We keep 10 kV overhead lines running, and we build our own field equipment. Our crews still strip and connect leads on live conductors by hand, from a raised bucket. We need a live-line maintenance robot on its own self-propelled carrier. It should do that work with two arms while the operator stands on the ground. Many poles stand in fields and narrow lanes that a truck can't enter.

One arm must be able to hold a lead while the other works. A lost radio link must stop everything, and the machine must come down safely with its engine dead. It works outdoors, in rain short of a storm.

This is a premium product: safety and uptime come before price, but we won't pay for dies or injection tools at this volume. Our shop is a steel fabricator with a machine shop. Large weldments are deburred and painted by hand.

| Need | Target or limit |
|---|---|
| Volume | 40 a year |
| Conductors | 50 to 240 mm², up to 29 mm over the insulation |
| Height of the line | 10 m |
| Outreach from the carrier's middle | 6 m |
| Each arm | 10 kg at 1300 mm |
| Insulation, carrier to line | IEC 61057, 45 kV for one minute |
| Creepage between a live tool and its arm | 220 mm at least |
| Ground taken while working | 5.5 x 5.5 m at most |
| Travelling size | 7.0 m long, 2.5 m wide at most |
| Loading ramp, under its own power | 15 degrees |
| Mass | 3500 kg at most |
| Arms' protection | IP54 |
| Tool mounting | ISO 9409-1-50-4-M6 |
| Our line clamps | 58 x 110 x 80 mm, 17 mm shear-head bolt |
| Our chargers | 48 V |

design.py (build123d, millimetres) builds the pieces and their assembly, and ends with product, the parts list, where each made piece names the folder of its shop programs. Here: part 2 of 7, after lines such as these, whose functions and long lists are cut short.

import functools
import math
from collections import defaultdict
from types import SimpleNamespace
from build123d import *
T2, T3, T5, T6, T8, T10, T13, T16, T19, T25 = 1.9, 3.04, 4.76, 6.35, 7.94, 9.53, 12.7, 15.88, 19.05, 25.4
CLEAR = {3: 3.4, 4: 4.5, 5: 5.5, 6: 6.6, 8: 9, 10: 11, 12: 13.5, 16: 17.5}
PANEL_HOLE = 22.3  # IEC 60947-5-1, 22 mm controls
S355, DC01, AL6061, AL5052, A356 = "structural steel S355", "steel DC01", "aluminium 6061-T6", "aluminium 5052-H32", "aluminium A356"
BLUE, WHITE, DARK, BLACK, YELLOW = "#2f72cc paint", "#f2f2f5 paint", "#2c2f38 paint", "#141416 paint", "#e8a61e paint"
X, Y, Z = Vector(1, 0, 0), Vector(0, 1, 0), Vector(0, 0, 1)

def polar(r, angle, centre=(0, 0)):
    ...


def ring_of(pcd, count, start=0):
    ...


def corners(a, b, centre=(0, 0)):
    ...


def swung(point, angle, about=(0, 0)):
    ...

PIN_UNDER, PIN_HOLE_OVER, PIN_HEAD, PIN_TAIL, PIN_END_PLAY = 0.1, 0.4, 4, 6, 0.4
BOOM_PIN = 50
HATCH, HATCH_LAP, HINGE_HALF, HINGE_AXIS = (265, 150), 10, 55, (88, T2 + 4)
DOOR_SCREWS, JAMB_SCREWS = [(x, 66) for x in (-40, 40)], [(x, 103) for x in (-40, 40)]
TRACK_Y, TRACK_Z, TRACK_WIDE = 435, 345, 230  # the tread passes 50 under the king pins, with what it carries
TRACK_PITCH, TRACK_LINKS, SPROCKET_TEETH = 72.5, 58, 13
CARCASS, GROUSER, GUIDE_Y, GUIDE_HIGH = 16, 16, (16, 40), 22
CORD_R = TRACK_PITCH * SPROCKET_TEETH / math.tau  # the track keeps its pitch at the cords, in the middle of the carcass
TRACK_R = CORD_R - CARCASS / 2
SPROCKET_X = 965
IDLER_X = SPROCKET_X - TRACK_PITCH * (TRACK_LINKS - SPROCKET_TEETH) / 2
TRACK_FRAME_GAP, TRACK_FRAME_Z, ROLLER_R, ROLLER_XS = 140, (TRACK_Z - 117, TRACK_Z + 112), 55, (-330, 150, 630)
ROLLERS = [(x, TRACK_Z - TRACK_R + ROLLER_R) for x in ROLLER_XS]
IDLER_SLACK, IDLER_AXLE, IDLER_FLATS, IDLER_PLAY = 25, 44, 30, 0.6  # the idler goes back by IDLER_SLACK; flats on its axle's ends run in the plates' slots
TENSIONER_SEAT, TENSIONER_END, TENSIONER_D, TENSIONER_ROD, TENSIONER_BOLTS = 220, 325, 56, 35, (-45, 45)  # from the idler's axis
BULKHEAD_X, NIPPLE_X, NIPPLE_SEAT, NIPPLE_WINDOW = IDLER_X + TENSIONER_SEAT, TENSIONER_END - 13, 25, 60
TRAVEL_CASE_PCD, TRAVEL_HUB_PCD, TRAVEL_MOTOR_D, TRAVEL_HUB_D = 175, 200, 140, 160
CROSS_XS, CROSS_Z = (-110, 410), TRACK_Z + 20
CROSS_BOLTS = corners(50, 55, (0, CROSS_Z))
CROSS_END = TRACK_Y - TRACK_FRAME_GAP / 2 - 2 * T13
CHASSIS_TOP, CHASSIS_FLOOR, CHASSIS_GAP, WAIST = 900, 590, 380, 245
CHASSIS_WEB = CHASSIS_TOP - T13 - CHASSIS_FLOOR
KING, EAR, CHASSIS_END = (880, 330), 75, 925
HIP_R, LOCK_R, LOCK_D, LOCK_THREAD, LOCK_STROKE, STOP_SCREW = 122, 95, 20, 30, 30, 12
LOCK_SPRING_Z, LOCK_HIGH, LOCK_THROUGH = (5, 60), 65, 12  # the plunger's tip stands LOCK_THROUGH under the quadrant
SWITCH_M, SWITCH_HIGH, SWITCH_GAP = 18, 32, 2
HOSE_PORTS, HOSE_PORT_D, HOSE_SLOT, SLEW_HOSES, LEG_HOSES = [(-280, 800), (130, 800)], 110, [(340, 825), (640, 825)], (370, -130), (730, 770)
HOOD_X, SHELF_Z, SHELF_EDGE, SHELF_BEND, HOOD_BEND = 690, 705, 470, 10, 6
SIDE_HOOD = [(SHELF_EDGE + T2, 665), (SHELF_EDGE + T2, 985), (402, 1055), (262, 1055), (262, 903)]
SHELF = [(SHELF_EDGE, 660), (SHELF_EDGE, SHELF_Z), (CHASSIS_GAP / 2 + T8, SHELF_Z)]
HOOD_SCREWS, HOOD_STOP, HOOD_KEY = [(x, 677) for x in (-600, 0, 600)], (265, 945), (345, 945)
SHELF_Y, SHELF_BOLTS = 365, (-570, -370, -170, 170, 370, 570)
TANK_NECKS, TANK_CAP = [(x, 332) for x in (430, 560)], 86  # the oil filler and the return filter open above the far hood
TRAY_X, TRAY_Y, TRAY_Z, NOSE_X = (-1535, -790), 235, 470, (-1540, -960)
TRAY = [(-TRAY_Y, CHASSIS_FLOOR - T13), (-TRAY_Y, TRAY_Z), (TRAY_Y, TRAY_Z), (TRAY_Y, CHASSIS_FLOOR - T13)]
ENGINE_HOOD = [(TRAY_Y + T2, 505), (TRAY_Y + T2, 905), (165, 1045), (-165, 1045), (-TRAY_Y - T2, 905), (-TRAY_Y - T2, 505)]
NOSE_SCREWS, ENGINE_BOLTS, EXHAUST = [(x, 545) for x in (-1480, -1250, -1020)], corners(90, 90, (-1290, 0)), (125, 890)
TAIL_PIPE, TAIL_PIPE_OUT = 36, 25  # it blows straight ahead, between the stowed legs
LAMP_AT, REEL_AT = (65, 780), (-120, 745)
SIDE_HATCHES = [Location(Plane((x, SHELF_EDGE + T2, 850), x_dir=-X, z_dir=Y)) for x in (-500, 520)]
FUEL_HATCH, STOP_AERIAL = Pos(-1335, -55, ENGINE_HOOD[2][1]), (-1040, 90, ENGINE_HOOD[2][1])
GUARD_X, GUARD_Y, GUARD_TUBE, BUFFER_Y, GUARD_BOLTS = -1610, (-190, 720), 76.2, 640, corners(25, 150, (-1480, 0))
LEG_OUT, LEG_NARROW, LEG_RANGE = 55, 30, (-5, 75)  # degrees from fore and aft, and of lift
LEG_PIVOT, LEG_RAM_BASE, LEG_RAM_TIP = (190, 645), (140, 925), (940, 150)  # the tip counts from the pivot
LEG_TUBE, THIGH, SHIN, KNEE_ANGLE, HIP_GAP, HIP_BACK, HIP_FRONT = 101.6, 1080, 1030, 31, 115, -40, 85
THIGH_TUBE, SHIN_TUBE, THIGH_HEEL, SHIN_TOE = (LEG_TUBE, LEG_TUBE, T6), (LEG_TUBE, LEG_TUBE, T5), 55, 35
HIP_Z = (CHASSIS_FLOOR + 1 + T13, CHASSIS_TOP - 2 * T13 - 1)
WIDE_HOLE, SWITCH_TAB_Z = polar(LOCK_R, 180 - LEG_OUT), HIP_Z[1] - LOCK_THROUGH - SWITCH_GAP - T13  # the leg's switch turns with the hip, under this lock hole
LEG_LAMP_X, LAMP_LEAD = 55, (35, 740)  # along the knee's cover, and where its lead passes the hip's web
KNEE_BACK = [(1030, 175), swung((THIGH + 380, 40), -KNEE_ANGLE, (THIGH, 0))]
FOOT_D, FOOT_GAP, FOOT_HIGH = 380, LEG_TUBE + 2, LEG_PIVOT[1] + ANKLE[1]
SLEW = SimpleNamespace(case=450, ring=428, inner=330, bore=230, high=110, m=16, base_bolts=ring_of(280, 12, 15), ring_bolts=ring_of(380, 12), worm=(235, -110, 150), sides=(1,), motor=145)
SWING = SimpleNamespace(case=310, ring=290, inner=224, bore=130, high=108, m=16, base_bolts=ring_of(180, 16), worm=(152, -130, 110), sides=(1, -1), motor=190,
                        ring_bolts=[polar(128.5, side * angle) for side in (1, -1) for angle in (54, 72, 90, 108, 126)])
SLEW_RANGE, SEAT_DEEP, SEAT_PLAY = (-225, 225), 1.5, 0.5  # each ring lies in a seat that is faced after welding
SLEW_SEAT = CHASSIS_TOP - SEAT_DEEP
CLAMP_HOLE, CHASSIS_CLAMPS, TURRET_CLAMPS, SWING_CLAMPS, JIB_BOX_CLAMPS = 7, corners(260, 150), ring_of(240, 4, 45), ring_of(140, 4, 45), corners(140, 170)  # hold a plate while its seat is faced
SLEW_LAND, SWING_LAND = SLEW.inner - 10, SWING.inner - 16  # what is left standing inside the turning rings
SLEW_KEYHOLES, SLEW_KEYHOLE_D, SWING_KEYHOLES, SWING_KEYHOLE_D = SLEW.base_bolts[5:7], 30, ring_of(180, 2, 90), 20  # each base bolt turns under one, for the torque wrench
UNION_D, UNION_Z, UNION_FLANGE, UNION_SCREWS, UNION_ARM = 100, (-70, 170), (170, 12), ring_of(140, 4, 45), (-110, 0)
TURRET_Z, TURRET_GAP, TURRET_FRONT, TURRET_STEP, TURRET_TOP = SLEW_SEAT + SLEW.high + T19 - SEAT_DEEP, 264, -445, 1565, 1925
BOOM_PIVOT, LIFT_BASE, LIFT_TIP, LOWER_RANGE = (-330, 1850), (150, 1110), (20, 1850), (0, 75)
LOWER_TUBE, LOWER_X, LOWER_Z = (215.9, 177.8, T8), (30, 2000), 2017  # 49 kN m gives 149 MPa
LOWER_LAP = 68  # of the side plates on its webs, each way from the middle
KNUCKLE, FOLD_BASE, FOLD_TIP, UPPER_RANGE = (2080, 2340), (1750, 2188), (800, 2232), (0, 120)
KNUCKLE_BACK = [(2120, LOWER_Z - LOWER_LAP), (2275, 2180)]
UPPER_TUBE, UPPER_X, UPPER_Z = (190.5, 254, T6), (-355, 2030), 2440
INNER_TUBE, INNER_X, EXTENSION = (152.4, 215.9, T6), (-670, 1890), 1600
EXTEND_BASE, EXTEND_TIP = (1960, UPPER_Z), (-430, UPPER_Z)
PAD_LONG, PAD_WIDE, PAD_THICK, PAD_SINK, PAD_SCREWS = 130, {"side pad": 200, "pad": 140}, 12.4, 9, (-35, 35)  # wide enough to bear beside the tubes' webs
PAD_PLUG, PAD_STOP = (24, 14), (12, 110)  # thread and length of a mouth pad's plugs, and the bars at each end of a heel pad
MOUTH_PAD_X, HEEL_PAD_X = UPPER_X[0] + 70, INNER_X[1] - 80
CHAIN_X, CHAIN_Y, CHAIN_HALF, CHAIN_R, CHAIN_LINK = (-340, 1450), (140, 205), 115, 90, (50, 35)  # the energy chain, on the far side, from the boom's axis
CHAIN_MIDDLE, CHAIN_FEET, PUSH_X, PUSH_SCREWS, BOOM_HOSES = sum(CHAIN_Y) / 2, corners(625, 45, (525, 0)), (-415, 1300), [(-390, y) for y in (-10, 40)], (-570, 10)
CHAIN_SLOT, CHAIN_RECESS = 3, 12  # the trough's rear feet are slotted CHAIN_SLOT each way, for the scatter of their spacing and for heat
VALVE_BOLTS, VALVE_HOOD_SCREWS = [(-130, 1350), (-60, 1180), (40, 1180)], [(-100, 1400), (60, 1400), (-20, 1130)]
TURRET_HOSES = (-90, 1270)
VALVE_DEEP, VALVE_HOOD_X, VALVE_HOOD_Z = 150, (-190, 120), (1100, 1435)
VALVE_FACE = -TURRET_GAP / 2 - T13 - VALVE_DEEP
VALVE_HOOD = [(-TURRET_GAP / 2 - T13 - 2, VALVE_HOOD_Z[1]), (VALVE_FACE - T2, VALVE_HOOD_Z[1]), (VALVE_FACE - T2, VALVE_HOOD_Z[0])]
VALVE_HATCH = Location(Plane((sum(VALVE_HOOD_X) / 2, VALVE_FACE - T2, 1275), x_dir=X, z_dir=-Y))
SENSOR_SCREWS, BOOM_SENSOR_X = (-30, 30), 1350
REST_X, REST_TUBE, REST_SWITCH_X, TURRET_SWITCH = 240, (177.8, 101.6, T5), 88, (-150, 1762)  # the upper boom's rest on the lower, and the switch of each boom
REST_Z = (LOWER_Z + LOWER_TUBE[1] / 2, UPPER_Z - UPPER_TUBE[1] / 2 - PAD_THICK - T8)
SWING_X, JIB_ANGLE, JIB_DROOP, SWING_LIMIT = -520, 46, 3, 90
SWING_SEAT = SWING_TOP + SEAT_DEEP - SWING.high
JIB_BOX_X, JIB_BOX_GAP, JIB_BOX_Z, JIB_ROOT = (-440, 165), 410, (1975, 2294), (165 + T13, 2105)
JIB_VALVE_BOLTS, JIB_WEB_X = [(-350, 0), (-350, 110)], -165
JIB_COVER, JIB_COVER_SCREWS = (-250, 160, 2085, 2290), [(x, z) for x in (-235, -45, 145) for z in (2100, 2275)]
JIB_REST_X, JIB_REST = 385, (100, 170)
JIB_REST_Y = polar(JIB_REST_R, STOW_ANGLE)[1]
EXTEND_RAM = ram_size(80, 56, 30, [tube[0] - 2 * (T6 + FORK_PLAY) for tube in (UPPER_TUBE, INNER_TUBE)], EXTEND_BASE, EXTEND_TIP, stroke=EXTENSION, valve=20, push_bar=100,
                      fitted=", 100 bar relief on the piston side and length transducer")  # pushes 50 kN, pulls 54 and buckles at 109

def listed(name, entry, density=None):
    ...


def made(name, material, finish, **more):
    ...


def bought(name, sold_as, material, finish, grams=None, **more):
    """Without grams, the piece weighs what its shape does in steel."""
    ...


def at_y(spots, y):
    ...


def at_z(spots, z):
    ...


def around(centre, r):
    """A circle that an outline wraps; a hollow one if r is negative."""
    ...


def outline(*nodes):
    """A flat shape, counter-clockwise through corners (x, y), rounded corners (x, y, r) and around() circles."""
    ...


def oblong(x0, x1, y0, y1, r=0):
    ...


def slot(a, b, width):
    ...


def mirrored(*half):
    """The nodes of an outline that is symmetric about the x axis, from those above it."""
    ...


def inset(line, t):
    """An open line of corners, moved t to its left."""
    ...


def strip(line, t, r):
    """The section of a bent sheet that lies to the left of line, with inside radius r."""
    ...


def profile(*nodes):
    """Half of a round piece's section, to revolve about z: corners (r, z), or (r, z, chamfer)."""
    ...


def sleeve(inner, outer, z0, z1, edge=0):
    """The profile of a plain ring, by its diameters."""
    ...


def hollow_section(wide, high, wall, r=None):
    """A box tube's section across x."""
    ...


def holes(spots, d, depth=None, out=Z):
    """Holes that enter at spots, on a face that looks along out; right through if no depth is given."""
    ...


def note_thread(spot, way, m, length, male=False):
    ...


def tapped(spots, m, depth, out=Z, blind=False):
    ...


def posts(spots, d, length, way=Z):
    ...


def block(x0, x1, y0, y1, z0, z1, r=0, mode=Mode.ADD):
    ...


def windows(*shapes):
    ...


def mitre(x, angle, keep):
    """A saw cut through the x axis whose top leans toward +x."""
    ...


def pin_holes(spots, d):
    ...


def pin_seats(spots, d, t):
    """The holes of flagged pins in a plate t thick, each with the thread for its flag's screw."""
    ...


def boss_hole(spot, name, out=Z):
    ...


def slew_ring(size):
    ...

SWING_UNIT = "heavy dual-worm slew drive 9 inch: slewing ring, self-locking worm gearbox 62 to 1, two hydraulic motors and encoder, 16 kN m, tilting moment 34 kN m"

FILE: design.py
@bought("Swing ring", SWING_UNIT, "alloy steel", "grey steel", 19000)
def make_swing_ring():
    return slew_ring(SWING)


def ring_seat(d, land, z, out, clamps):
    low, high = sorted((z, z - out.Z * SEAT_DEEP))
    revolve(sleeve(land, d + SEAT_PLAY, low, high), mode=Mode.SUBTRACT)
    holes(clamps, CLAMP_HOLE)


UNION_UNIT = "hydraulic rotary union, two ways G 3/8, 250 bar, with 12-way slip ring, 12 V 20 A"


@bought("Union body", UNION_UNIT, "steel", DARK)
def make_union_body():
    (flange, thick), r = UNION_FLANGE, UNION_D / 2
    with BuildPart() as body:
        revolve(profile((0, UNION_Z[0]), (r, UNION_Z[0], 3), (r, 0), (flange / 2, 0), (flange / 2, thick, 1), (r, thick), (r, 60, 2), (30.05, 60), (30.05, -40), (0, -40)))
        holes(UNION_SCREWS, CLEAR[10])
    return body.part


@bought("Union spool", UNION_UNIT, "steel", "steel")
def make_union_spool():
    seat = TURRET_Z - SLEW_SEAT
    with BuildPart() as spool:  # its arm turns it with the turret
        revolve(profile((0, -39.9), (30, -39.9), (30, 60.3), (42, 60.3), (42, UNION_Z[1], 3), (0, UNION_Z[1])))
        block(UNION_ARM[0] - 16, 0, -16, 16, seat, seat + 8, 6)
        holes([UNION_ARM], CLEAR[10])
    return spool.part


# ---------------------------------------------------------------- Tracks

def along_track(run):
    """A frame on the track's inner face, run along its cords from the sprocket's underside; its x axis points out of the loop."""
    half, turn = SPROCKET_X - IDLER_X, math.pi * CORD_R
    side, run = divmod(run, half + turn)
    angle = math.degrees(min(run, turn) / CORD_R) - 90 + 180 * side
    return Pos((SPROCKET_X, IDLER_X)[int(side)], 0) * Rot(0, 0, angle) * Pos(TRACK_R, max(run - turn, 0))


def track_loop(inner, outer):
    loop = lambda r: outline(around((IDLER_X, 0), r), around((SPROCKET_X, 0), r)).outer_wire()
    return Face(loop(outer), [loop(inner)])


@bought("Track", f"corded rubber track {TRACK_WIDE} x {TRACK_PITCH} x {TRACK_LINKS}", "rubber NR", "black rubber", 52000)
def make_track():
    with BuildPart() as track:
        extrude(track_loop(TRACK_R, TRACK_R + CARCASS), TRACK_WIDE / 2, dir=Z, both=True)
        grouser = outline((CARCASS - 2, -17), (CARCASS + GROUSER, -10), (CARCASS + GROUSER, 10), (CARCASS - 2, 17))
        for side, lead in ((1, 0), (-1, 0.5)):  # staggered grousers and the guide rib of each half
            lugs = [grouser.moved(Pos(0, 0, side * GUIDE_Y[0]) * along_track((k + lead) * TRACK_PITCH)) for k in range(TRACK_LINKS)]
            extrude(lugs, TRACK_WIDE / 2 - GUIDE_Y[0], dir=side * Z)
            extrude(track_loop(TRACK_R - GUIDE_HIGH, TRACK_R).moved(Pos(0, 0, side * GUIDE_Y[0])), GUIDE_Y[1] - GUIDE_Y[0], dir=side * Z)
        gaps = [oblong(-6, CARCASS + 3, -18, 18).moved(along_track(k * TRACK_PITCH)) for k in range(TRACK_LINKS)]
        extrude(gaps, GUIDE_Y[0] - 1, dir=Z, both=True, mode=Mode.SUBTRACT)  # the sprocket's teeth stand between the core bars
    return track.part


@made("Sprocket", "wear steel 450 HB", BLACK)
def make_sprocket():
    tooth = [(TRACK_R - 2, -15), (TRACK_R + 13, -7), (TRACK_R + 13, 7), (TRACK_R - 2, 15)]
    with BuildPart() as wheel:
        posts([(0, 0)], 2 * TRACK_R, T25)
        extrude([outline(*(swung(p, k * 360 / SPROCKET_TEETH - 90) for p in tooth)) for k in range(SPROCKET_TEETH)], T25, dir=Z)
        holes([(0, 0)], TRAVEL_HUB_D + 0.4)
        holes(ring_of(TRAVEL_HUB_PCD, 6), CLEAR[16])
    return wheel.part


TRAVEL_UNIT = "hydraulic travel motor with planetary gearbox and spring brake, 1100 N m"


@bought("Travel motor", TRAVEL_UNIT, "cast iron", BLACK, 14000)
def make_travel_motor():
    seat = -TRACK_FRAME_GAP / 2
    with BuildPart() as case:
        revolve(profile((0, seat - 120), (TRAVEL_MOTOR_D / 2, seat - 120, 8), (TRAVEL_MOTOR_D / 2, seat), (100, seat), (100, seat + 18), (50, seat + 18), (50, 60), (0, 60)))
        tapped(at_z(ring_of(TRAVEL_CASE_PCD, 6), seat), 12, 18, -Z)
    return case.part


@bought("Travel hub", TRAVEL_UNIT, "cast iron", "#3a3836 paint", 10000)
def make_travel_hub():
    seat, r = -T25 / 2, TRAVEL_HUB_D / 2
    with BuildPart() as hub:
        revolve(profile((50.1, -51), (r, -51), (r, seat - 18), (116, seat - 18), (116, seat), (r, seat), (r, 100, 6), (0, 100), (0, 60.3), (50.1, 60.3)))
        tapped(at_z(ring_of(TRAVEL_HUB_PCD, 6), seat), 16, 18)
    return hub.part


ROLLER_UNIT = "sealed track roller 110 x 136 with axle"
IDLER_UNIT = f"sealed track idler {2 * TRACK_R:.0f} x 28 with axle, yoke and grease tensioner, 40 mm stroke"


@bought("Roller axle", ROLLER_UNIT, "steel", "steel")
def make_roller_axle():
    with BuildPart() as axle:
        posts([(0, 0, -TRACK_FRAME_GAP / 2)], 30, TRACK_FRAME_GAP)
        for out in (Z, -Z):
            tapped([out * (TRACK_FRAME_GAP / 2)], 12, 30, out)
    return axle.part


@bought("Idler axle", IDLER_UNIT, "steel", "steel")
def make_idler_axle():
    between, end = TRACK_FRAME_GAP - IDLER_PLAY, TRACK_FRAME_GAP / 2 + T13
    with BuildPart() as axle:
        posts([(0, 0, -end)], IDLER_AXLE, 2 * end)
        block(-IDLER_AXLE, IDLER_AXLE, -IDLER_FLATS / 2, IDLER_FLATS / 2, -end, end, mode=Mode.INTERSECT)
        posts([(0, 0, -between / 2)], IDLER_AXLE, between)
    return axle.part


@bought("Idler yoke", IDLER_UNIT, "steel", BLACK)
def make_idler_yoke():
    bar, half, arm = TRACK_R + 10, 64, 14
    with BuildPart() as yoke:
        for z in (-half, half - arm):
            posts([(0, 0, z)], 64, arm)
            block(0, bar, -15, 15, z, z + arm)
        block(bar, bar + 25, -20, 20, -half, half)
        posts([(bar, 0, 0)], TENSIONER_ROD, TENSIONER_END - 25 - IDLER_SLACK - bar, X)
        holes([(0, 0)], IDLER_AXLE + 0.05)
    return yoke.part


@bought("Tensioner", IDLER_UNIT, "steel", "zinc steel")
def make_tensioner():
    mouth = TENSIONER_SEAT - 14
    with BuildPart() as case:  # 80 bar from a grease gun push the idler out with 8 kN; its valve is slackened to let it back
        posts([(mouth, 0, 0)], TENSIONER_D, TENSIONER_END - mouth, X)
        extrude(Plane.YZ.offset(mouth) * oblong(-60, 60, -34, 34, 15), TENSIONER_SEAT - mouth, dir=X)
        block(NIPPLE_X - 15, TENSIONER_END, -20, 20, NIPPLE_SEAT, TENSIONER_D, mode=Mode.SUBTRACT)
        tapped([(NIPPLE_X, 0, NIPPLE_SEAT)], 12, 16)
        holes([(NIPPLE_X, 0, 12)], 5, 20, X)  # the grease's way to the piston
        holes([(mouth, 0, 0)], TENSIONER_ROD + 0.05, TENSIONER_END - 25 - mouth, -X)
        tapped([(TENSIONER_SEAT, y, 0) for y in TENSIONER_BOLTS], 10, TENSIONER_SEAT - mouth, X)
    return case.part


@bought("Grease valve", "track tensioner's filling and relief valve M12, with DIN 71412 nipple", "steel", "zinc steel")
def make_grease_valve():
    with BuildPart() as valve:
        revolve(profile((0, -12), (6, -12, 0.8), (6, 28), (2.5, 28), (2.5, 33), (3.25, 34), (3.25, 38, 1), (0, 38)))
        with BuildSketch():
            RegularPolygon(9.5, 6, major_radius=False)
        extrude(amount=26)
        note_thread((0, 0, -12), Z, 12, 12, male=True)
    return valve.part


@bought("Roller", ROLLER_UNIT, "hardened steel", BLACK)
def make_roller():
    with BuildPart() as roller:
        revolve(profile(*mirrored((ROLLER_R - GUIDE_HIGH - 2, GUIDE_Y[1] + 3), (ROLLER_R, GUIDE_Y[1] + 3), (ROLLER_R, 69, 2), (15.05, 69))))
    return roller.part


@bought("Idler", IDLER_UNIT, "cast steel", BLACK)
def make_idler():
    with BuildPart() as idler:
        revolve(profile(*mirrored((TRACK_R, 14, 2), (TRACK_R - 22, 14), (TRACK_R - 28, 6), (48, 6), (42, 45), (22.05, 45))))
    return idler.part


def track_plate_holes():
    holes(ROLLERS, CLEAR[12])
    high = (IDLER_FLATS + IDLER_PLAY) / 2
    windows(oblong(IDLER_X - 100, IDLER_X + IDLER_SLACK + IDLER_AXLE / 2, TRACK_Z - high, TRACK_Z + high, 6))  # the idler slides to tension the track


@made("Track inner plate", S355, BLACK)
def make_track_inner_plate():
    low, high = TRACK_FRAME_Z
    with BuildPart() as plate:
        extrude(outline((-450, low, 60), (750, low, 60), around((SPROCKET_X, TRACK_Z), 110), (750, high, 60), (-450, high, 60), around((IDLER_X, TRACK_Z), 65)), T13)
        track_plate_holes()
        windows(*(slot((x0, CROSS_Z), (x1, CROSS_Z), 110) for x0, x1 in ((-360, -260), (40, 260), (560, 740))))
        holes([(SPROCKET_X, TRACK_Z)], TRAVEL_MOTOR_D + 0.4)
        holes([(SPROCKET_X + u, TRACK_Z + v) for u, v in ring_of(TRAVEL_CASE_PCD, 6)], CLEAR[12])
        tapped([(x + u, v, T13) for x in CROSS_XS for u, v in CROSS_BOLTS], 12, T13)
    return plate.part


@made("Track outer plate", S355, BLACK)
def make_track_outer_plate():
    low, high = TRACK_FRAME_Z
    with BuildPart() as plate:
        extrude(outline((-450, low, 60), (785, low, 30), (785, high, 30), (-450, high, 60), around((IDLER_X, TRACK_Z), 65)), T6)
        track_plate_holes()
        holes([(IDLER_X + NIPPLE_X, TRACK_Z)], NIPPLE_WINDOW)  # for the grease gun and a socket
    return plate.part


@made("Track frame top", S355, BLACK)
def make_track_frame_top():
    with BuildPart() as plate:
        extrude(oblong(-400, 720, -TRACK_FRAME_GAP / 2, TRACK_FRAME_GAP / 2), T6)
    return plate.part


@made("Track bulkhead", S355, BLACK)
def make_track_bulkhead():
    with BuildPart() as plate:
        extrude(oblong(-TRACK_FRAME_GAP / 2, TRACK_FRAME_GAP / 2, TRACK_Z - 70, TRACK_Z + 70), T13)
        holes([(0, TRACK_Z)], TENSIONER_D + 1)
        holes([(0, TRACK_Z + z) for z in TENSIONER_BOLTS], CLEAR[10])
    return plate.part


# ---------------------------------------------------------------- Chassis

def chassis_outline():
    x, y = KING[0] + EAR, KING[1] + EAR
    return outline(*mirrored((x, y, EAR), (745, y, 20), (705, WAIST, 40), (-705, WAIST, 40), (-745, y, 20), (-x, y, EAR)))


@made("Chassis top", S355, BLUE)
def make_chassis_top():
    with BuildPart() as plate:
        extrude(chassis_outline(), T13)
        pin_holes(corners(*KING), 40)
        tapped(at_z(corners(KING[0] - LOCK_R, KING[1]), T13), LOCK_THREAD, T13)
        tapped(at_z(corners(KING[0], KING[1] - LOCK_R), T13), STOP_SCREW, T13)
        ring_seat(SLEW.case, 0, T13, Z, CHASSIS_CLAMPS)
        holes(SLEW.base_bolts, CLEAR[SLEW.m])
        holes([(0, 0)], UNION_D + 1)
        tapped(at_z(UNION_SCREWS, T13 - SEAT_DEEP), 10, T13 - SEAT_DEEP)
        holes([SLEW_HOSES], 50)
    return plate.part


@made("Slew seat", S355, BLUE)
def make_slew_seat():
    with BuildPart() as plate:  # takes the turret's 49 kN m to the sides
        extrude(oblong(-210, 210, -CHASSIS_GAP / 2, CHASSIS_GAP / 2), T25)
        tapped(at_z(SLEW.base_bolts, T25), SLEW.m, T25)
        holes([(0, 0)], 200)
    return plate.part


@made("Chassis floor", S355, BLUE)
def make_chassis_floor():
    with BuildPart() as plate:
        extrude(chassis_outline(), T13)
        pin_holes(corners(*KING), 40)
        windows(*(oblong(x0, x1, -130, 130, 60) for x0, x1 in ((-720, -190), (-30, 330), (490, 800))))
    return plate.part


@made("Chassis side", S355, BLUE)
def make_chassis_side():
    with BuildPart() as plate:
        extrude(oblong(-CHASSIS_END - 20, CHASSIS_END + 20, CHASSIS_FLOOR, CHASSIS_FLOOR + CHASSIS_WEB), T8)
        holes(HOSE_PORTS, HOSE_PORT_D)
        holes([(end * LEG_HOSES[0], LEG_HOSES[1]) for end in (-1, 1)], 50)
        windows(slot(*HOSE_SLOT, 64))
    return plate.part


@made("Chassis end", S355, BLUE)
def make_chassis_end():
    with BuildPart() as plate:
        extrude(oblong(-CHASSIS_GAP / 2, CHASSIS_GAP / 2, CHASSIS_FLOOR, CHASSIS_FLOOR + CHASSIS_WEB), T8)
        windows(slot((-90, HOSE_PORTS[0][1]), (90, HOSE_PORTS[0][1]), HOSE_PORT_D))
    return plate.part


@made("Cross web", S355, BLUE)
def make_cross_web():
    top, low, high = CHASSIS_FLOOR - T13, CROSS_Z - 65, CROSS_Z + 65
    with BuildPart() as plate:
        extrude(outline((-CROSS_END, low), (CROSS_END, low), (CROSS_END, high), (290, high + 25), (230, top), (-230, top), (-290, high + 25), (-CROSS_END, high)), T19)
        windows(slot((-100, (low + top) / 2), (100, (low + top) / 2), 145))
    return plate.part


@made("Cross flange", S355, BLUE)
def make_cross_flange():
    with BuildPart() as plate:
        extrude(oblong(-75, 75, 320, 480, 12), T13)
        holes(CROSS_BOLTS, CLEAR[12])
    return plate.part


def bent_along_x(line, t, r, x0, x1):
    extrude(Plane.YZ.offset(x0) * strip(line, t, r), x1 - x0, dir=X)


def hood_end(line, *closing):
    """The plate that closes a hood's end, inside its bends."""
    inner = inset(line, T2)
    return outline(*closing[:1], *((*p, HOOD_BEND) for p in inner[1:-1]), *closing[1:])


def hatch_opening(place):
    out, (wide, high) = Plane(place).z_dir, HATCH
    extrude(oblong(-wide / 2, wide / 2, -high / 2, high / 2, 15).moved(place), T2, dir=-out, mode=Mode.SUBTRACT)
    holes([(place * Pos(*spot)).position for spot in JAMB_SCREWS], CLEAR[4], T2, out)


@made("Hatch", DC01, BLUE)
def make_hatch():
    wide, high = (size / 2 + HATCH_LAP for size in HATCH)
    with BuildPart() as door:
        extrude(oblong(-wide, wide, -high, high, 20), T2)
        holes(DOOR_SCREWS, CLEAR[4])
        windows(slot((-25, 35 - high), (25, 35 - high), 22))  # for the fingers
    return door.part


@listed("Fuel hatch", {"folder": "hatch", "material": DC01, "finish": DARK})
def make_fuel_hatch():
    return make_hatch()


HINGE_UNIT = "torque hinge 110 mm, 2 N m, with a detent that holds it shut"


@bought("Hinge leaf", HINGE_UNIT, "stainless steel", "stainless steel")
def make_hinge_leaf():
    y, z = HINGE_AXIS
    with BuildPart() as leaf:
        block(-HINGE_HALF, HINGE_HALF, y + 6, y + 24, 0, z + 1, 3)
        for x0, x1 in ((-HINGE_HALF + 3, -25.2), (25.2, HINGE_HALF - 3)):
            block(x0, x1, y, y + 7, z - 3, z + 1)
            posts([(x0, y, z)], 7.6, x1 - x0, X)
        posts([(-26, y, z)], 3, 52, X)
        tapped(at_z(JAMB_SCREWS, 0), 4, z + 1, -Z)
    return leaf.part


@bought("Hinge flap", HINGE_UNIT, "stainless steel", "stainless steel")
def make_hinge_flap():
    y, z = HINGE_AXIS
    with BuildPart() as flap:
        block(-HINGE_HALF, HINGE_HALF, y - 31, y - 6, T2, z + 1, 3)
        block(-25, 25, y - 7, y, z - 3, z + 1)
        posts([(-25, y, z)], 7.6, 50, X)
        holes([(0, y, z)], 3.05, out=X)
        tapped(at_z(DOOR_SCREWS, T2), 4, z + 1 - T2, -Z)
    return flap.part


@made("Shelf", S355, BLUE)
def make_shelf():
    with BuildPart() as shelf:
        bent_along_x(SHELF, T6, SHELF_BEND, -HOOD_X, HOOD_X)
        holes([(x, SHELF_Y) for x in SHELF_BOLTS], CLEAR[8])
        tapped(at_y(HOOD_SCREWS, SHELF_EDGE), 6, T6, Y)
    return shelf.part


@made("Side hood", DC01, BLUE)
def make_side_hood():
    with BuildPart() as hood:
        bent_along_x(SIDE_HOOD, T2, HOOD_BEND, -HOOD_X, HOOD_X)
        holes(at_y(HOOD_SCREWS, SHELF_EDGE + T2), CLEAR[6], T2, Y)
        holes(at_y([HOOD_STOP, HOOD_KEY], SHELF_EDGE + T2), PANEL_HOLE, T2, Y)
        for place in SIDE_HATCHES:
            hatch_opening(place)
    return hood.part


@made("Tank hood", DC01, BLUE)
def make_tank_hood():
    with BuildPart() as hood:
        add(make_side_hood())
        holes(at_z(TANK_NECKS, SIDE_HOOD[2][1]), TANK_CAP + 6, T2)
    return hood.part


@made("Side hood end", DC01, BLUE)
def make_side_hood_end():
    with BuildPart() as plate:
        extrude(hood_end(SIDE_HOOD, (SHELF_EDGE, SHELF_Z + 1), (SIDE_HOOD[-1][0] + T2, SHELF_Z + 1)), T2)
    return plate.part


@made("Engine tray", S355, DARK)
def make_engine_tray():
    with BuildPart() as tray:
        bent_along_x(TRAY, T6, SHELF_BEND, *TRAY_X)
        holes(ENGINE_BOLTS, CLEAR[10])
        holes(GUARD_BOLTS, CLEAR[8])
        for side in (-1, 1):
            tapped(at_y(NOSE_SCREWS, side * TRAY_Y), 6, T6, side * Y)
    return tray.part


@made("Engine hood", DC01, DARK)
def make_engine_hood():
    with BuildPart() as hood:
        bent_along_x(ENGINE_HOOD, T2, HOOD_BEND, *NOSE_X)
        holes(at_y(NOSE_SCREWS, 0), CLEAR[6], out=Y)
        extrude([Plane.XZ * slot((x, 680), (x, 850), 10) for x in range(-1480, -1220, 30)], 300, dir=Y, both=True, mode=Mode.SUBTRACT)  # cooling air
        holes([STOP_AERIAL], PANEL_HOLE, T2)
        hatch_opening(FUEL_HATCH)
    return hood.part


@made("Engine hood front", DC01, DARK)
def make_engine_hood_front():
    with BuildPart() as plate:
        extrude(hood_end(ENGINE_HOOD, (TRAY_Y, TRAY_Z + 2), (-TRAY_Y, TRAY_Z + 2)), T2)
        holes([LAMP_AT, REEL_AT], PANEL_HOLE)
        holes([EXHAUST], TAIL_PIPE + 24)
    return plate.part


@made("Engine hood back", DC01, DARK)
def make_engine_hood_back():
    with BuildPart() as plate:
        extrude(hood_end(ENGINE_HOOD, (TRAY_Y, 870), (-TRAY_Y, 870)), T2)
    return plate.part


def panel_unit(*shape):
    with BuildPart() as part:
        revolve(profile((0, -14), (11, -14), (11, 0), *shape))
        note_thread((0, 0, -14), Z, 22, 14, male=True)
    return part.part


@bought("Work lamp", "round LED work lamp 80 mm, 12 V 9 W, M22 stud", "aluminium and polycarbonate", "white plastic", 300)
def make_work_lamp():
    return panel_unit((32, 0), (42, 14), (42, 36, 5), (0, 40))


@bought("Earthing reel", "earthing cable reel 170 mm with 10 m of 25 mm2 lead, M22 stud", "steel", BLUE, 3500)
def make_earthing_reel():
    return panel_unit((85, 0), (85, 5), (68, 5), (68, 45), (85, 45), (85, 50), (24, 50), (24, 58, 3), (0, 58))

@bought("Engine", "air-cooled diesel engine 6.8 kW at 3600 rpm with starter and fuel stop solenoids, alternator, fuel tank and gear pump 4 cm3, 210 bar", "aluminium and iron", "grey paint", 54000)
def make_engine():
    x, y = ENGINE_BOLTS[0][0] - 90, 0
    with BuildPart() as engine:
        block(x - 120, x + 120, -130, 130, 0, 240, 30)  # crankcase
        posts([(x - 200, y, 175)], 320, 85, X)  # fan cowl
        for z in range(240, 350, 18):
            block(x - 75, x + 75, -30, 120, z + 9, z + 18, 20)  # fins
        posts([(x, 45, 240)], 105, 150)
        block(x - 190, x + 100, -165, -45, 330, 450, 30)  # fuel tank
        posts([(FUEL_HATCH.position.X, -90, 450)], 70, 60)  # filler
        block(x - 100, x + 60, -120, -50, 240, 330, 10)
        posts([(x - 110, 110, 400)], 110, 250, X)  # silencer
        outlet = (NOSE_X[0] - TAIL_PIPE_OUT, EXHAUST[0], EXHAUST[1] - TRAY_Z - T6)
        posts([outlet], TAIL_PIPE, x - 110 - outlet[0], X)
        holes([outlet], TAIL_PIPE - 3, x - 110 - outlet[0], -X)
        posts([(x + 120, y, 150)], 150, 70, X)  # bell housing
        block(x + 190, x + 280, -45, 45, 100, 200, 12)  # pump
        tapped(at_z(ENGINE_BOLTS, 0), 10, 25, -Z)
    return engine.part


@made("Guard bar", S355, YELLOW)
def make_guard_bar():
    with BuildPart() as bar:
        boom_tube((GUARD_TUBE, GUARD_TUBE, T6), *GUARD_Y)
        holes([(BUFFER_Y, 0)], CLEAR[12])
    return bar.part


@made("Guard tongue", S355, YELLOW)
def make_guard_tongue():
    with BuildPart() as plate:
        extrude(oblong(GUARD_X - 20, -1430, -175, 175, 15), T10)
        holes(GUARD_BOLTS, CLEAR[8])
    return plate.part


@bought("Guard buffer", "rubber buffer 110 x 140, M12 stud", "rubber NR on a steel plate", "black rubber", 1600)
def make_guard_buffer():
    with BuildPart() as buffer:
        revolve(profile((0, -20), (6, -20), (6, 0), (55, 0), (55, 140, 8), (0, 140)))
        note_thread((0, 0, -20), Z, 12, 20, male=True)
    return buffer.part


def shelf_feet(*xs):
    tapped([(x, 0, 0) for x in xs], 8, 16, -Z)


def valve_sections(count, x, z0, z1, y0, y1):
    """Slices of a valve bank, each with its coil and its override lever."""
    for k in range(count):
        block(x + 42 * k, x + 42 * k + 40, y0, y1, z0, z1, 3)
    posts([(x + 20 + 42 * k, y1, z0 + 35) for k in range(count)], 34, 42, Y)
    posts([(x + 20 + 42 * k, y0 + 16, z1) for k in range(count)], 12, 70)


@bought("Chassis valve bank", "proportional valve bank, 7 sections with override levers and an enabling valve for legs and tracks, 12 V, 210 bar", "cast iron", "grey steel", 17000)
def make_chassis_valve_bank():
    with BuildPart() as bank:
        block(330, 665, -60, 35, 0, 40, 4)
        valve_sections(7, 350, 40, 150, -60, 35)
        shelf_feet(*SHELF_BOLTS[4:])
    return bank.part


@bought("Control box", "mobile machine controller with moment limiter, tilt sensor, safety relay and two-way safety radio, PL d, 12 V", "aluminium", "light grey paint", 6000)
def make_control_box():
    with BuildPart() as box:
        block(-205, 205, -70, 70, 0, 220, 10)
        posts([(x, 70, 60) for x in (-120, -60, 0, 60)], 30, 18, Y)
        shelf_feet(*SHELF_BOLTS[2:4])
    return box.part


@bought("Starter battery", "lead battery 12 V 60 Ah in its holder, with fuse and isolator", "lead and polypropylene", "black plastic", 16000)
def make_starter_battery():
    with BuildPart() as battery:
        block(-600, -340, -87, 87, 0, 180, 8)
        posts([(x, 55, 180) for x in (-570, -370)], 18, 20)
        shelf_feet(*SHELF_BOLTS[:2])
    return battery.part


@bought("Oil tank", "hydraulic tank 30 l with filler breather and return filter on raised necks, and level gauge, filled", "steel", DARK, 39000)
def make_oil_tank():
    necks, top, caps = [(x, y - SHELF_Y) for x, y in TANK_NECKS], 205, SIDE_HOOD[2][1] + 4 - SHELF_Z
    with BuildPart() as tank:
        block(-210, 640, -90, 90, 0, top, 20)
        posts(at_z(necks, top), TANK_CAP - 4, caps - top)
        posts(at_z(necks, caps), TANK_CAP, 26)
        block(505, 535, 90, 98, 85, 195, 3)  # level gauge
        shelf_feet(*SHELF_BOLTS[2:])
    return tank.part


@bought("Emergency pump", "electric power pack 12 V 1.6 kW with contactor and hand pump, 210 bar", "steel and aluminium", "grey paint", 11000)
def make_emergency_pump():
    with BuildPart() as pump:
        block(-600, -340, -55, 55, 0, 14, 6)
        block(-470, -400, -62, 62, 14, 140, 6)
        posts([(-640, 0, 78)], 114, 170, X)
        posts([(-400, 0, 78)], 80, 90, X)
        shelf_feet(*SHELF_BOLTS[:2])
    return pump.part


# ---------------------------------------------------------------- Legs

@made("Hip quadrant", S355, BLUE)
def make_hip_quadrant():
    first, last = 270 - LEG_OUT, 270
    half = STOP_SCREW / 2 + 0.15
    with BuildPart() as plate:
        extrude(outline((HIP_FRONT, -80, 6), (HIP_FRONT, 80, 6), around((0, 0), HIP_R - 6)), T13)
        pin_holes([(0, 0)], 40)
        pin_holes([polar(LOCK_R, 180 - setting) for setting in (LEG_OUT, LEG_NARROW, 0)], LOCK_D)
        with BuildSketch():  # the stop screw runs in this slot
            SlotArc(Edge.make_three_point_arc(*(polar(LOCK_R, a) for a in (first, (first + last) / 2, last))), 2 * half)
        extrude(amount=T13, mode=Mode.SUBTRACT)
    return plate.part


def proximity_switch(reach):
    """Its face stands reach beyond its lock nut."""
    with BuildPart() as switch:
        posts([(0, 0, -reach)], SWITCH_M, reach + SWITCH_HIGH)
        with BuildSketch():
            RegularPolygon(12, 6, major_radius=False)
        extrude(amount=4)
        note_thread((0, 0, -reach), Z, SWITCH_M, reach, male=True)
    return switch.part


@bought("Leg switch", "inductive safety switch M18 x 1, flush, 5 mm, with lock nut, 12 V, IP67", "brass", "nickel", 60)
def make_leg_switch():
    return proximity_switch(T13)  # it sees the plunger's tip in the last 3 mm of its way through the wide hole, and nothing else


@made("Switch tab", S355, BLUE)
def make_switch_tab():
    cheek, (x, y) = HIP_GAP / 2 + T10, WIDE_HOLE
    with BuildPart() as plate:  # its notch fits the corner of a hip cheek
        extrude(outline((HIP_BACK, y - 20), (HIP_BACK, cheek), (0, cheek), (0, y + 20, 15), (x - 20, y + 20, 15), (x - 20, y - 20, 15)), T13)
        tapped([(x, y, T13)], SWITCH_M, T13)
    return plate.part


@made("Hip foot", S355, BLUE)
def make_hip_foot():
    with BuildPart() as plate:
        extrude(oblong(HIP_BACK - 15, HIP_FRONT, -80, 80, 12), T13)
        pin_holes([(0, 0)], 40)
    return plate.part


@made("Hip cheek", S355, BLUE)
def make_hip_cheek():
    low, high = HIP_Z
    with BuildPart() as plate:
        extrude(outline((HIP_BACK, low), around((LEG_PIVOT[0] + 20, low + 50), 50), around(LEG_RAM_BASE, LEG_RAM_BASE[0] - HIP_FRONT), (HIP_FRONT, high), (HIP_BACK, high)), T10)
        pin_seats([LEG_PIVOT, LEG_RAM_BASE], 35, T10)
    return plate.part


@made("Hip web", S355, BLUE)
def make_hip_web():
    with BuildPart() as plate:
        extrude(oblong(-HIP_GAP / 2, HIP_GAP / 2, *HIP_Z), T10)
        holes([LAMP_LEAD], 20)
    return plate.part


LOCK_UNIT = f"indexing plunger M30 x 1.5, captive 20 mm pin, {LOCK_STROKE} mm stroke, with its own return spring, 55 N"


@bought("Lock body", LOCK_UNIT, "steel", "zinc steel")
def make_lock_body():
    with BuildPart() as body:
        posts([(0, 0, -T13)], LOCK_THREAD, T13 + LOCK_HIGH)
        with BuildSketch():
            RegularPolygon(18, 6, major_radius=False)
        extrude(amount=10)
        holes([(0, 0, -T13)], LOCK_D, T13 + LOCK_SPRING_Z[0] + LOCK_STROKE, -Z)
        holes([(0, 0, LOCK_SPRING_Z[1])], 14.5, LOCK_SPRING_Z[1])
        holes([(0, 0)], 8.1)
        note_thread((0, 0, -T13), Z, LOCK_THREAD, T13, male=True)
    return body.part


@bought("Lock pin", LOCK_UNIT, "hardened steel", "blackened steel")
def make_lock_pin():
    r, tip, knob = (LOCK_D - PIN_UNDER) / 2, HIP_Z[1] - LOCK_THROUGH - CHASSIS_TOP, LOCK_HIGH
    with BuildPart() as part:
        revolve(profile((0, tip), (r, tip, 1.5), (r, LOCK_SPRING_Z[0]), (4, LOCK_SPRING_Z[0]), (4, knob), (11, knob), (11, knob + 12), (20, knob + 16), (20, knob + 26, 3), (0, knob + 26)))
    return part.part


@bought("Lock spring", LOCK_UNIT, "spring steel", "steel")
def make_lock_spring():
    with BuildPart() as spring:  # 1.25 wire, 14 coils, 85 long when free
        revolve(sleeve(11.25, 13.75, 0, LOCK_SPRING_Z[1] - LOCK_SPRING_Z[0]))
    return spring.part


@made("Thigh", S355, BLUE)
def make_thigh():
    with BuildPart() as tube:
        boom_tube(THIGH_TUBE, -THIGH_HEEL, THIGH + 50)
        mitre(THIGH, KNEE_ANGLE / 2, Keep.BOTTOM)
        boss_hole((0, 0, 0), "Leg boss", Y)
    return tube.part


@made("Shin", S355, BLUE)
def make_shin():
    with BuildPart() as tube:
        boom_tube(SHIN_TUBE, -50, SHIN + SHIN_TOE)
        mitre(0, -KNEE_ANGLE / 2, Keep.TOP)
        holes([(SHIN, 0, 0)], 20.5, out=Y)
    return tube.part


@made("Knee plate", S355, BLUE)
def make_knee_plate():
    toe = swung((THIGH + 380, -36), -KNEE_ANGLE, (THIGH, 0))
    with BuildPart() as plate:
        extrude(outline((780, -36, 10), (THIGH - 10, -36, 30), (*toe, 10), (*KNEE_BACK[1], 10), (*KNEE_BACK[0], 60), around(LEG_RAM_TIP, 45), (780, 36, 10)), T10)
        pin_seats([LEG_RAM_TIP], 35, T10)
    return plate.part


@made("Knee cover", S355, BLUE)
def make_knee_cover():
    with BuildPart() as plate:
        extrude(oblong(10, 380, -LEG_TUBE / 2, LEG_TUBE / 2), T5)
        holes([(LEG_LAMP_X, 0)], PANEL_HOLE)
    return plate.part


@bought("Leg lamp", "amber LED warning lamp 56 mm, 12 V 1 W, IP67, M22 stud", "polycarbonate", "#e8862a plastic", 70)
def make_leg_lamp():
    return panel_unit((28, 0), (28, 10), (26, 10), (24, 42, 10), (0, 42))


@made("Foot plate", S355, DARK)
def make_foot_plate():
    with BuildPart() as plate:
        posts([(0, 0)], FOOT_D, T8)
    return plate.part


@made("Foot lug", S355, DARK)
def make_foot_lug():
    with BuildPart() as plate:
        extrude(outline((-130, T8 - FOOT_HIGH), (130, T8 - FOOT_HIGH), (130, T8 + 12 - FOOT_HIGH), around((0, 0), 30), (-130, T8 + 12 - FOOT_HIGH)), T8)
        pin_holes([(0, 0)], 20)
    return plate.part


# ---------------------------------------------------------------- Turret and booms

@made("Turret base", S355, BLUE)
def make_turret_base():
    with BuildPart() as plate:
        posts([(0, 0)], 440, T19)
        ring_seat(SLEW.ring, SLEW_LAND, 0, -Z, TURRET_CLAMPS)
        holes([(0, 0)], UNION_FLANGE[0] + 10)
        holes(SLEW.ring_bolts, CLEAR[SLEW.m])
        holes(SLEW_KEYHOLES, SLEW_KEYHOLE_D)
        tapped([(*UNION_ARM, T19)], 10, T19)
    return plate.part


@made("Turret cheek", S355, BLUE)
def make_turret_cheek():
    with BuildPart() as plate:
        extrude(outline((-160, TURRET_Z), (160, TURRET_Z), around(LIFT_BASE, 70), (-30, 1480, 200), (-170, TURRET_TOP, 90), (TURRET_FRONT, TURRET_TOP, 25), (TURRET_FRONT, TURRET_STEP - 20, 60)), T13)
        pin_seats([BOOM_PIVOT, LIFT_BASE], BOOM_PIN, T13)
        holes(VALVE_BOLTS, CLEAR[10] + 2)
        holes([TURRET_HOSES], 100)
        tapped([(*TURRET_SWITCH, T13)], SWITCH_M, T13)
    return plate.part


@made("Turret front", S355, BLUE)
def make_turret_front():
    with BuildPart() as plate:
        extrude(oblong(-TURRET_GAP / 2, TURRET_GAP / 2, TURRET_STEP, TURRET_TOP - 15), T8)
        windows(slot((-80, TURRET_STEP + 55), (80, TURRET_STEP + 55), 30))
    return plate.part


@made("Turret step", S355, BLUE)
def make_turret_step():
    with BuildPart() as plate:
        extrude(oblong(TURRET_FRONT, TURRET_FRONT + 150, -TURRET_GAP / 2, TURRET_GAP / 2), T8)
    return plate.part


@bought("Boom valve bank", "proportional valve bank, 6 sections with override levers, on its bracket, 12 V, 210 bar", "cast iron", "grey steel", 16000)
def make_boom_valve_bank():
    back = VALVE_FACE + VALVE_DEEP
    with BuildPart() as bank:
        block(-170, 105, back - 20, back, 1150, 1380, 3)
        valve_sections(6, -158, 1160, 1270, back - 135, back - 62)
        posts(at_y(VALVE_HOOD_SCREWS, VALVE_FACE), 18, VALVE_DEEP - 15, Y)
        block(-115, 75, back - 20, back - 10, 1115, 1415)
        tapped(at_y(VALVE_BOLTS, back), 10, 18, Y)
        tapped(at_y(VALVE_HOOD_SCREWS, VALVE_FACE), 6, 15, -Y)
    return bank.part


@made("Valve hood", DC01, BLUE)
def make_valve_hood():
    with BuildPart() as hood:
        bent_along_x(VALVE_HOOD, T2, HOOD_BEND, *VALVE_HOOD_X)
        holes(at_y(VALVE_HOOD_SCREWS, VALVE_FACE), CLEAR[6], T2, Y)
        hatch_opening(VALVE_HATCH)
    return hood.part


@made("Valve hood end", DC01, BLUE)
def make_valve_hood_end():
    back = VALVE_HOOD[0][0]
    with BuildPart() as plate:
        extrude(hood_end(VALVE_HOOD, (back, VALVE_HOOD_Z[1] - T2), (VALVE_FACE, VALVE_HOOD_Z[0]), (back, VALVE_HOOD_Z[0])), T2)
    return plate.part


@bought("Inclinometer", "inclinometer 360 degrees, CAN, 12 V, IP67", "aluminium", "black plastic", 200)
def make_inclinometer():
    with BuildPart() as sensor:
        block(-40, 40, -22, 22, 0, 6, 6)
        block(-21, 21, -22, 22, 6, 24, 4)
        holes([(x, 0) for x in SENSOR_SCREWS], CLEAR[6])
    return sensor.part


def boom_tube(size, x0, x1):
    extrude(hollow_section(*size).moved(Pos(x0, 0, 0)), x1 - x0, dir=X)


def sensor_seat(size):
    tapped([(BOOM_SENSOR_X + x, size[0] / 2, 0) for x in SENSOR_SCREWS], 6, size[2], Y)


def pad_seats(size):
    """The middle of each of a tube's four walls, the way that it looks, and the kind of pad on it."""
    return [(out * (span / 2), out, kind) for span, way, kind in zip(size, (Y, Z), PAD_WIDE) for out in (way, -way)]


@made("Lower boom", S355, BLUE)
def make_lower_boom():
    with BuildPart() as tube:
        boom_tube(LOWER_TUBE, *LOWER_X)
        sensor_seat(LOWER_TUBE)
    return tube.part


@made("Boom foot", S355, BLUE)
def make_boom_foot():
    low, high = LOWER_Z - LOWER_LAP, LOWER_Z + LOWER_LAP
    with BuildPart() as plate:  # the pair is 220 deep at the neck, under the jib box, where 44 kN m gives 143 MPa
        extrude(outline(around(BOOM_PIVOT, 80), around(LIFT_TIP, 110), (360, low, 250), (640, low, 15), (540, high, 15), (140, high, 30), (-30, 1955, 200)), T19)
        boss_hole(BOOM_PIVOT, "Lower boom boss")
        pin_seats([LIFT_TIP], BOOM_PIN, T19)
    return plate.part


@made("Knuckle plate", S355, BLUE)
def make_knuckle_plate():
    with BuildPart() as plate:
        extrude(outline((1540, LOWER_Z - LOWER_LAP, 15), (*KNUCKLE_BACK[0], 50), (*KNUCKLE_BACK[1], 70), around(KNUCKLE, 100), around(FOLD_BASE, 66), (1580, LOWER_Z + LOWER_LAP, 15)), T19)
        pin_seats([KNUCKLE, FOLD_BASE], BOOM_PIN, T19)
    return plate.part


@made("Knuckle cover", S355, BLUE)
def make_knuckle_cover():
    with BuildPart() as plate:
        extrude(oblong(25, 200, -LOWER_TUBE[0] / 2, LOWER_TUBE[0] / 2), T5)
    return plate.part


@made("Rest post", S355, BLUE)
def make_rest_post():
    with BuildPart() as tube:  # the boom's weight and the fold cylinder's pull put 37 kN on it at most
        boom_tube(REST_TUBE, 0, REST_Z[1] - REST_Z[0])
    return tube.part


@made("Rest seat", S355, BLUE)
def make_rest_seat():
    half = PAD_WIDE["side pad"] / 2
    with BuildPart() as plate:
        extrude(oblong(-PAD_LONG / 2, REST_SWITCH_X + 22, -half, half, 6), T8)
        tapped([(x, 0, T8) for x in PAD_SCREWS], 6, T8)
        tapped([(REST_SWITCH_X, 0, T8)], SWITCH_M, T8)
    return plate.part


@listed("Rest pad", {"folder": "heel_side_pad", "material": "PA6", "finish": "#e6dfc8 plastic"})
def make_rest_pad():
    return make_heel_side_pad()


@bought("Rest switch", "inductive safety switch M18 x 1, quasi-flush, 8 mm, with lock nut, 12 V, IP67", "brass", "nickel", 60)
def make_rest_switch():
    return proximity_switch(15.5)


@made("Jib rest arm", S355, BLUE)
def make_jib_rest_arm():
    root, top, end = LOWER_TUBE[0] / 2 + T19, -T13 - T6, JIB_REST_Y + JIB_REST[1] / 2
    with BuildPart() as plate:  # the pair bears 12 kN at 105 MPa
        extrude(outline((root, 25), (250, -110, 40), (end, -45, 10), (end, top), (JIB_REST_Y - 110, top, 20), (170, 145, 20), (root, 145)), T6)
    return plate.part


def jib_rest_plate(t):
    long, wide = JIB_REST
    with BuildPart() as plate:
        extrude(oblong(-long / 2, long / 2, -wide / 2, wide / 2, 8), t)
    return plate.part


@made("Jib rest seat", S355, BLUE)
def make_jib_rest_seat():
    return jib_rest_plate(T6)


@made("Jib rest pad", "rubber EPDM", "black rubber")
def make_jib_rest_pad():
    return jib_rest_plate(T13)


@made("Upper boom", S355, BLUE)
def make_upper_boom():
    with BuildPart() as tube:
        boom_tube(UPPER_TUBE, *UPPER_X)
        holes([(EXTEND_BASE[0], 0, 0)], EXTEND_RAM.pin + 0.5, out=Y)
        for middle, out, _ in pad_seats(UPPER_TUBE):
            holes([middle + X * (MOUTH_PAD_X + x) for x in PAD_SCREWS], PAD_PLUG[0] + 0.5, T6, out)
        tapped(at_y(CHAIN_FEET, UPPER_TUBE[0] / 2), 6, T6, Y)
        sensor_seat(UPPER_TUBE)
    return tube.part


@made("Mouth doubler", S355, BLUE)
def make_mouth_doubler():
    with BuildPart() as plate:  # under the pad that bears 60 kN at full reach
        extrude(oblong(-PAD_LONG / 2, PAD_LONG / 2 + 30, -78, 78, 12), T6)
        holes([(x, 0) for x in PAD_SCREWS], PAD_PLUG[0] + 10)
    return plate.part


@made("Boom root", S355, BLUE)
def make_boom_root():
    with BuildPart() as plate:
        extrude(outline((1620, UPPER_Z - 100, 20), around(KNUCKLE, 80), (UPPER_X[1], UPPER_Z + 105, 15), (1700, UPPER_Z + 105, 20)), T10)
        boss_hole(KNUCKLE, "Upper boom boss")
        pin_holes([EXTEND_BASE], EXTEND_RAM.pin)
    return plate.part


@made("Boom lug", S355, BLUE)
def make_boom_lug():
    x = FOLD_TIP[0]
    with BuildPart() as plate:
        extrude(outline(around(FOLD_TIP, 64), (x + 170, UPPER_Z - 105, 20), (x + 130, UPPER_Z - 20, 20), (x - 190, UPPER_Z - 20, 20), (x - 230, UPPER_Z - 105, 20)), T19)
        pin_seats([FOLD_TIP], BOOM_PIN, T19)
    return plate.part


@made("Inner boom", S355, BLUE)
def make_inner_boom():
    with BuildPart() as tube:
        boom_tube(INNER_TUBE, *INNER_X)
        holes([(EXTEND_TIP[0], 0, 0)], EXTEND_RAM.pin + 0.5, out=Y)
        holes([(SWING_X, 0, -INNER_TUBE[1] / 2)], 50, T6, -Z)  # hoses
        holes(at_y([BOOM_HOSES], INNER_TUBE[0] / 2), 50, T6, Y)
        tapped(at_z(PUSH_SCREWS, INNER_TUBE[1] / 2), 6, T6)
        for middle, out, _ in pad_seats(INNER_TUBE):
            tapped([middle + X * (HEEL_PAD_X + x) for x in PAD_SCREWS], 6, T6, out)
    return tube.part


@made("Swing plate", S355, BLUE)
def make_swing_plate():
    with BuildPart() as plate:
        posts([(0, 0)], SWING.ring + 8, T25)
        ring_seat(SWING.ring, SWING_LAND, 0, -Z, SWING_CLAMPS)
        holes([(0, 0)], 90)
        holes(SWING.ring_bolts, CLEAR[SWING.m])
        holes(SWING_KEYHOLES, SWING_KEYHOLE_D)
    return plate.part


@made("Boom end", S355, BLACK)
def make_boom_end():
    wide, high, _ = INNER_TUBE
    with BuildPart() as plate:
        extrude(oblong(-wide / 2 - 16, wide / 2 + 16, UPPER_Z - high / 2 - 16, UPPER_Z + high / 2 + 16, 45), T5)
    return plate.part


def slide_pad(name):
    """Greased nylon, faced to suit the tubes of each boom for 0.3 of play. All steel lies 4 mm or more under the face; it is renewed after 2 mm of wear."""
    place, kind = name.split(" ", 1)
    spots = [(x, 0, PAD_THICK) for x in PAD_SCREWS]
    with BuildPart() as pad:
        extrude(oblong(-PAD_LONG / 2, PAD_LONG / 2, -PAD_WIDE[kind] / 2, PAD_WIDE[kind] / 2, 6), PAD_THICK)
        if place == "Mouth":
            tapped(spots, PAD_PLUG[0], PAD_THICK)
        else:
            holes(spots, CLEAR[6])
            holes(spots, 13, PAD_SINK)
    return pad.part


@made("Mouth pad", "PA6", "#e6dfc8 plastic")
def make_mouth_pad():
    return slide_pad("Mouth pad")


@made("Mouth side pad", "PA6", "#e6dfc8 plastic")
def make_mouth_side_pad():
    return slide_pad("Mouth side pad")


@made("Heel pad", "PA6", "#e6dfc8 plastic")
def make_heel_pad():
    return slide_pad("Heel pad")


@made("Heel side pad", "PA6", "#e6dfc8 plastic")
def make_heel_side_pad():
    return slide_pad("Heel side pad")


@made("Pad stop", S355, BLUE)
def make_pad_stop():
    wide, long = PAD_STOP
    with BuildPart() as bar:  # takes a heel pad's drag
        extrude(oblong(-wide / 2, wide / 2, -long / 2, long / 2, 2), T6)
    return bar.part


@bought("Pad plug", "screw plug DIN 908 M24 x 1.5", "steel", "zinc steel")
def make_pad_plug():
    m, length = PAD_PLUG
    with BuildPart() as plug:  # a pair takes a mouth pad's 12 kN of drag at 33 MPa
        revolve(profile((0, -length), (m / 2, -length, 0.8), (m / 2, 0), (14.5, 0), (14.5, 4, 0.6), (0, 4)))
        with BuildSketch(Plane.XY.offset(4)):
            RegularPolygon(6, 6, major_radius=False)
        extrude(amount=-8, mode=Mode.SUBTRACT)
        note_thread((0, 0, -length), Z, m, length, male=True)
    return plug.part


CHAIN_UNIT = f"enclosed energy chain 50 x 35, R{CHAIN_R}, {EXTENSION} mm stroke, with push tube, harnessed with two DN6 hoses, 250 bar, and a control cable"


def push_section(grow):
    wide, high = (size / 2 + grow for size in CHAIN_LINK)
    return CHAIN_MIDDLE - wide, CHAIN_MIDDLE + wide, CHAIN_R - high, CHAIN_R + high


@bought("Energy chain", CHAIN_UNIT, "aluminium and pa6", BLUE, 9000)
def make_energy_chain():
    (x0, x1), (y0, y1), (wide, high), wall = CHAIN_X, CHAIN_Y, CHAIN_LINK, 1.5
    bend, anchor, boom = PUSH_X[1] + 20, PUSH_X[1] - EXTENSION / 2, UPPER_TUBE[0] / 2
    loop = [(PUSH_X[1] + 0.5, CHAIN_R + high / 2), (PUSH_X[1] + 0.5, CHAIN_R - high / 2), around((bend, 0), high / 2 - CHAIN_R), (anchor, high / 2 - CHAIN_R),
            (anchor, -CHAIN_R - high / 2), around((bend, 0), CHAIN_R + high / 2)]
    front, rear = sorted(CHAIN_FEET)[:2], sorted(CHAIN_FEET)[2:]
    with BuildPart() as trough:
        block(x0, x1, y0, y1, -CHAIN_HALF, CHAIN_HALF)
        block(x0 + 35, x1 - wall, y0 + wall, y1 - wall, wall - CHAIN_HALF, CHAIN_HALF - wall, mode=Mode.SUBTRACT)
        block(x0, x0 + 35, *push_section(0.2), mode=Mode.SUBTRACT)  # guides the push tube
        extrude(Plane.XZ.offset(-CHAIN_MIDDLE) * outline(*loop), wide / 2, dir=Y, both=True)
        block(anchor, anchor + 40, y0, y1, -CHAIN_HALF, -CHAIN_R)
        posts(at_y(CHAIN_FEET, boom), 30, y0 - boom, Y)
        for d, depth in ((CHAIN_RECESS, y1 - boom - 6), (CLEAR[6], y1 - boom)):
            holes(at_y(front, y1), d, depth, Y)
            extrude([Plane.XZ.offset(-y1) * slot((x - CHAIN_SLOT, z), (x + CHAIN_SLOT, z), d) for x, z in rear], depth, dir=-Y, mode=Mode.SUBTRACT)
    return trough.part


@bought("Push tube", CHAIN_UNIT, "aluminium", "aluminium", 2400)
def make_push_tube():
    top, (_, far, _, _) = INNER_TUBE[1] / 2, push_section(0)
    with BuildPart() as tube:
        block(*PUSH_X, *push_section(0))
        block(PUSH_X[0], PUSH_X[0] + 50, -30, far, top, top + 6)
        block(PUSH_X[0], PUSH_X[0] + 50, far - CHAIN_LINK[0], far, CHAIN_R, top)
        block(PUSH_X[0] + 3, PUSH_X[1], *push_section(-2), mode=Mode.SUBTRACT)
        holes(PUSH_SCREWS, CLEAR[6])
    return tube.part


# ---------------------------------------------------------------- Jib

@made("Jib box side", S355, DARK)
def make_jib_box_side():
    with BuildPart() as plate:
        extrude(oblong(*JIB_BOX_X, *JIB_BOX_Z), T6)
        windows(*(slot((x, SWING_SEAT + 50), (x + 100, SWING_SEAT + 50), 50) for x in (-190, 0)))  # to grease the worms
        tapped(at_z(JIB_COVER_SCREWS, T6), 6, T6)
    return plate.part


@made("Jib box cover", DC01, DARK)
def make_jib_box_cover():
    with BuildPart() as plate:
        extrude(oblong(*JIB_COVER, 12), T2)
        holes(JIB_COVER_SCREWS, CLEAR[6])
    return plate.part


@made("Jib box front", S355, DARK)
def make_jib_box_front():
    half = JIB_BOX_GAP / 2 + T6
    with BuildPart() as plate:
        extrude(oblong(-half, half, *JIB_BOX_Z), T13)
        holes([(0, JIB_ROOT[1] - 30)], 110)
    return plate.part


@made("Jib box tail", S355, DARK)
def make_jib_box_tail():
    with BuildPart() as plate:
        extrude(oblong(-JIB_BOX_GAP / 2, JIB_BOX_GAP / 2, *JIB_BOX_Z), T6)
    return plate.part


@made("Jib box floor", S355, DARK)
def make_jib_box_floor():
    with BuildPart() as plate:
        extrude(oblong(JIB_BOX_X[0] + T6, JIB_BOX_X[1], -JIB_BOX_GAP / 2, JIB_BOX_GAP / 2), T6)
        windows(oblong(-200, 40, -120, 120, 50))
        holes(JIB_VALVE_BOLTS, CLEAR[8])
    return plate.part


@made("Jib box seat", S355, DARK)
def make_jib_box_seat():
    with BuildPart() as plate:
        extrude(oblong(JIB_WEB_X, JIB_BOX_X[1], -JIB_BOX_GAP / 2, JIB_BOX_GAP / 2), T19)
        ring_seat(SWING.case, 0, T19, Z, JIB_BOX_CLAMPS)
        holes([(0, 0)], SWING.bore)
        tapped(at_z(SWING.base_bolts, T19 - SEAT_DEEP), SWING.m, T19 - SEAT_DEEP)
    return plate.part


@made("Jib box web", S355, DARK)
def make_jib_box_web():
    with BuildPart() as plate:  # carries the seat's rear edge
        extrude(oblong(-JIB_BOX_GAP / 2, JIB_BOX_GAP / 2, JIB_BOX_Z[0] + 8 + T6, SWING_SEAT + SEAT_DEEP - T19), T10)
        windows(slot((0, 2050), (80, 2050), 70))
        holes([(55, 2139)], 30)
    return plate.part


@made("Jib box lid", DC01, DARK)
def make_jib_box_lid():
    half = JIB_BOX_GAP / 2 + T6
    with BuildPart() as plate:
        extrude(oblong(JIB_BOX_X[0], -SWING.case / 2 - 8, -half, half, 4), T2)
        holes(JIB_VALVE_BOLTS, CLEAR[8])
    return plate.part


@bought("Jib valve block", "diverter valve manifold: levelling without current, swing or bucket turn with it, 12 V, 210 bar", "aluminium", "aluminium", 9000)
def make_jib_valve_block():
    high = JIB_BOX_Z[1] - JIB_BOX_Z[0] - 8 - T6
    with BuildPart() as valves:
        block(-380, -280, -30, 140, 0, 200, 4)
        posts([(-280, y, 150) for y in (0, 55, 110)], 36, 55, X)
        posts(at_z(JIB_VALVE_BOLTS, 200), 22, high - 200)
        tapped(at_z(JIB_VALVE_BOLTS, 0), 8, 16, -Z)
        tapped(at_z(JIB_VALVE_BOLTS, high), 8, 16)
    return valves.part
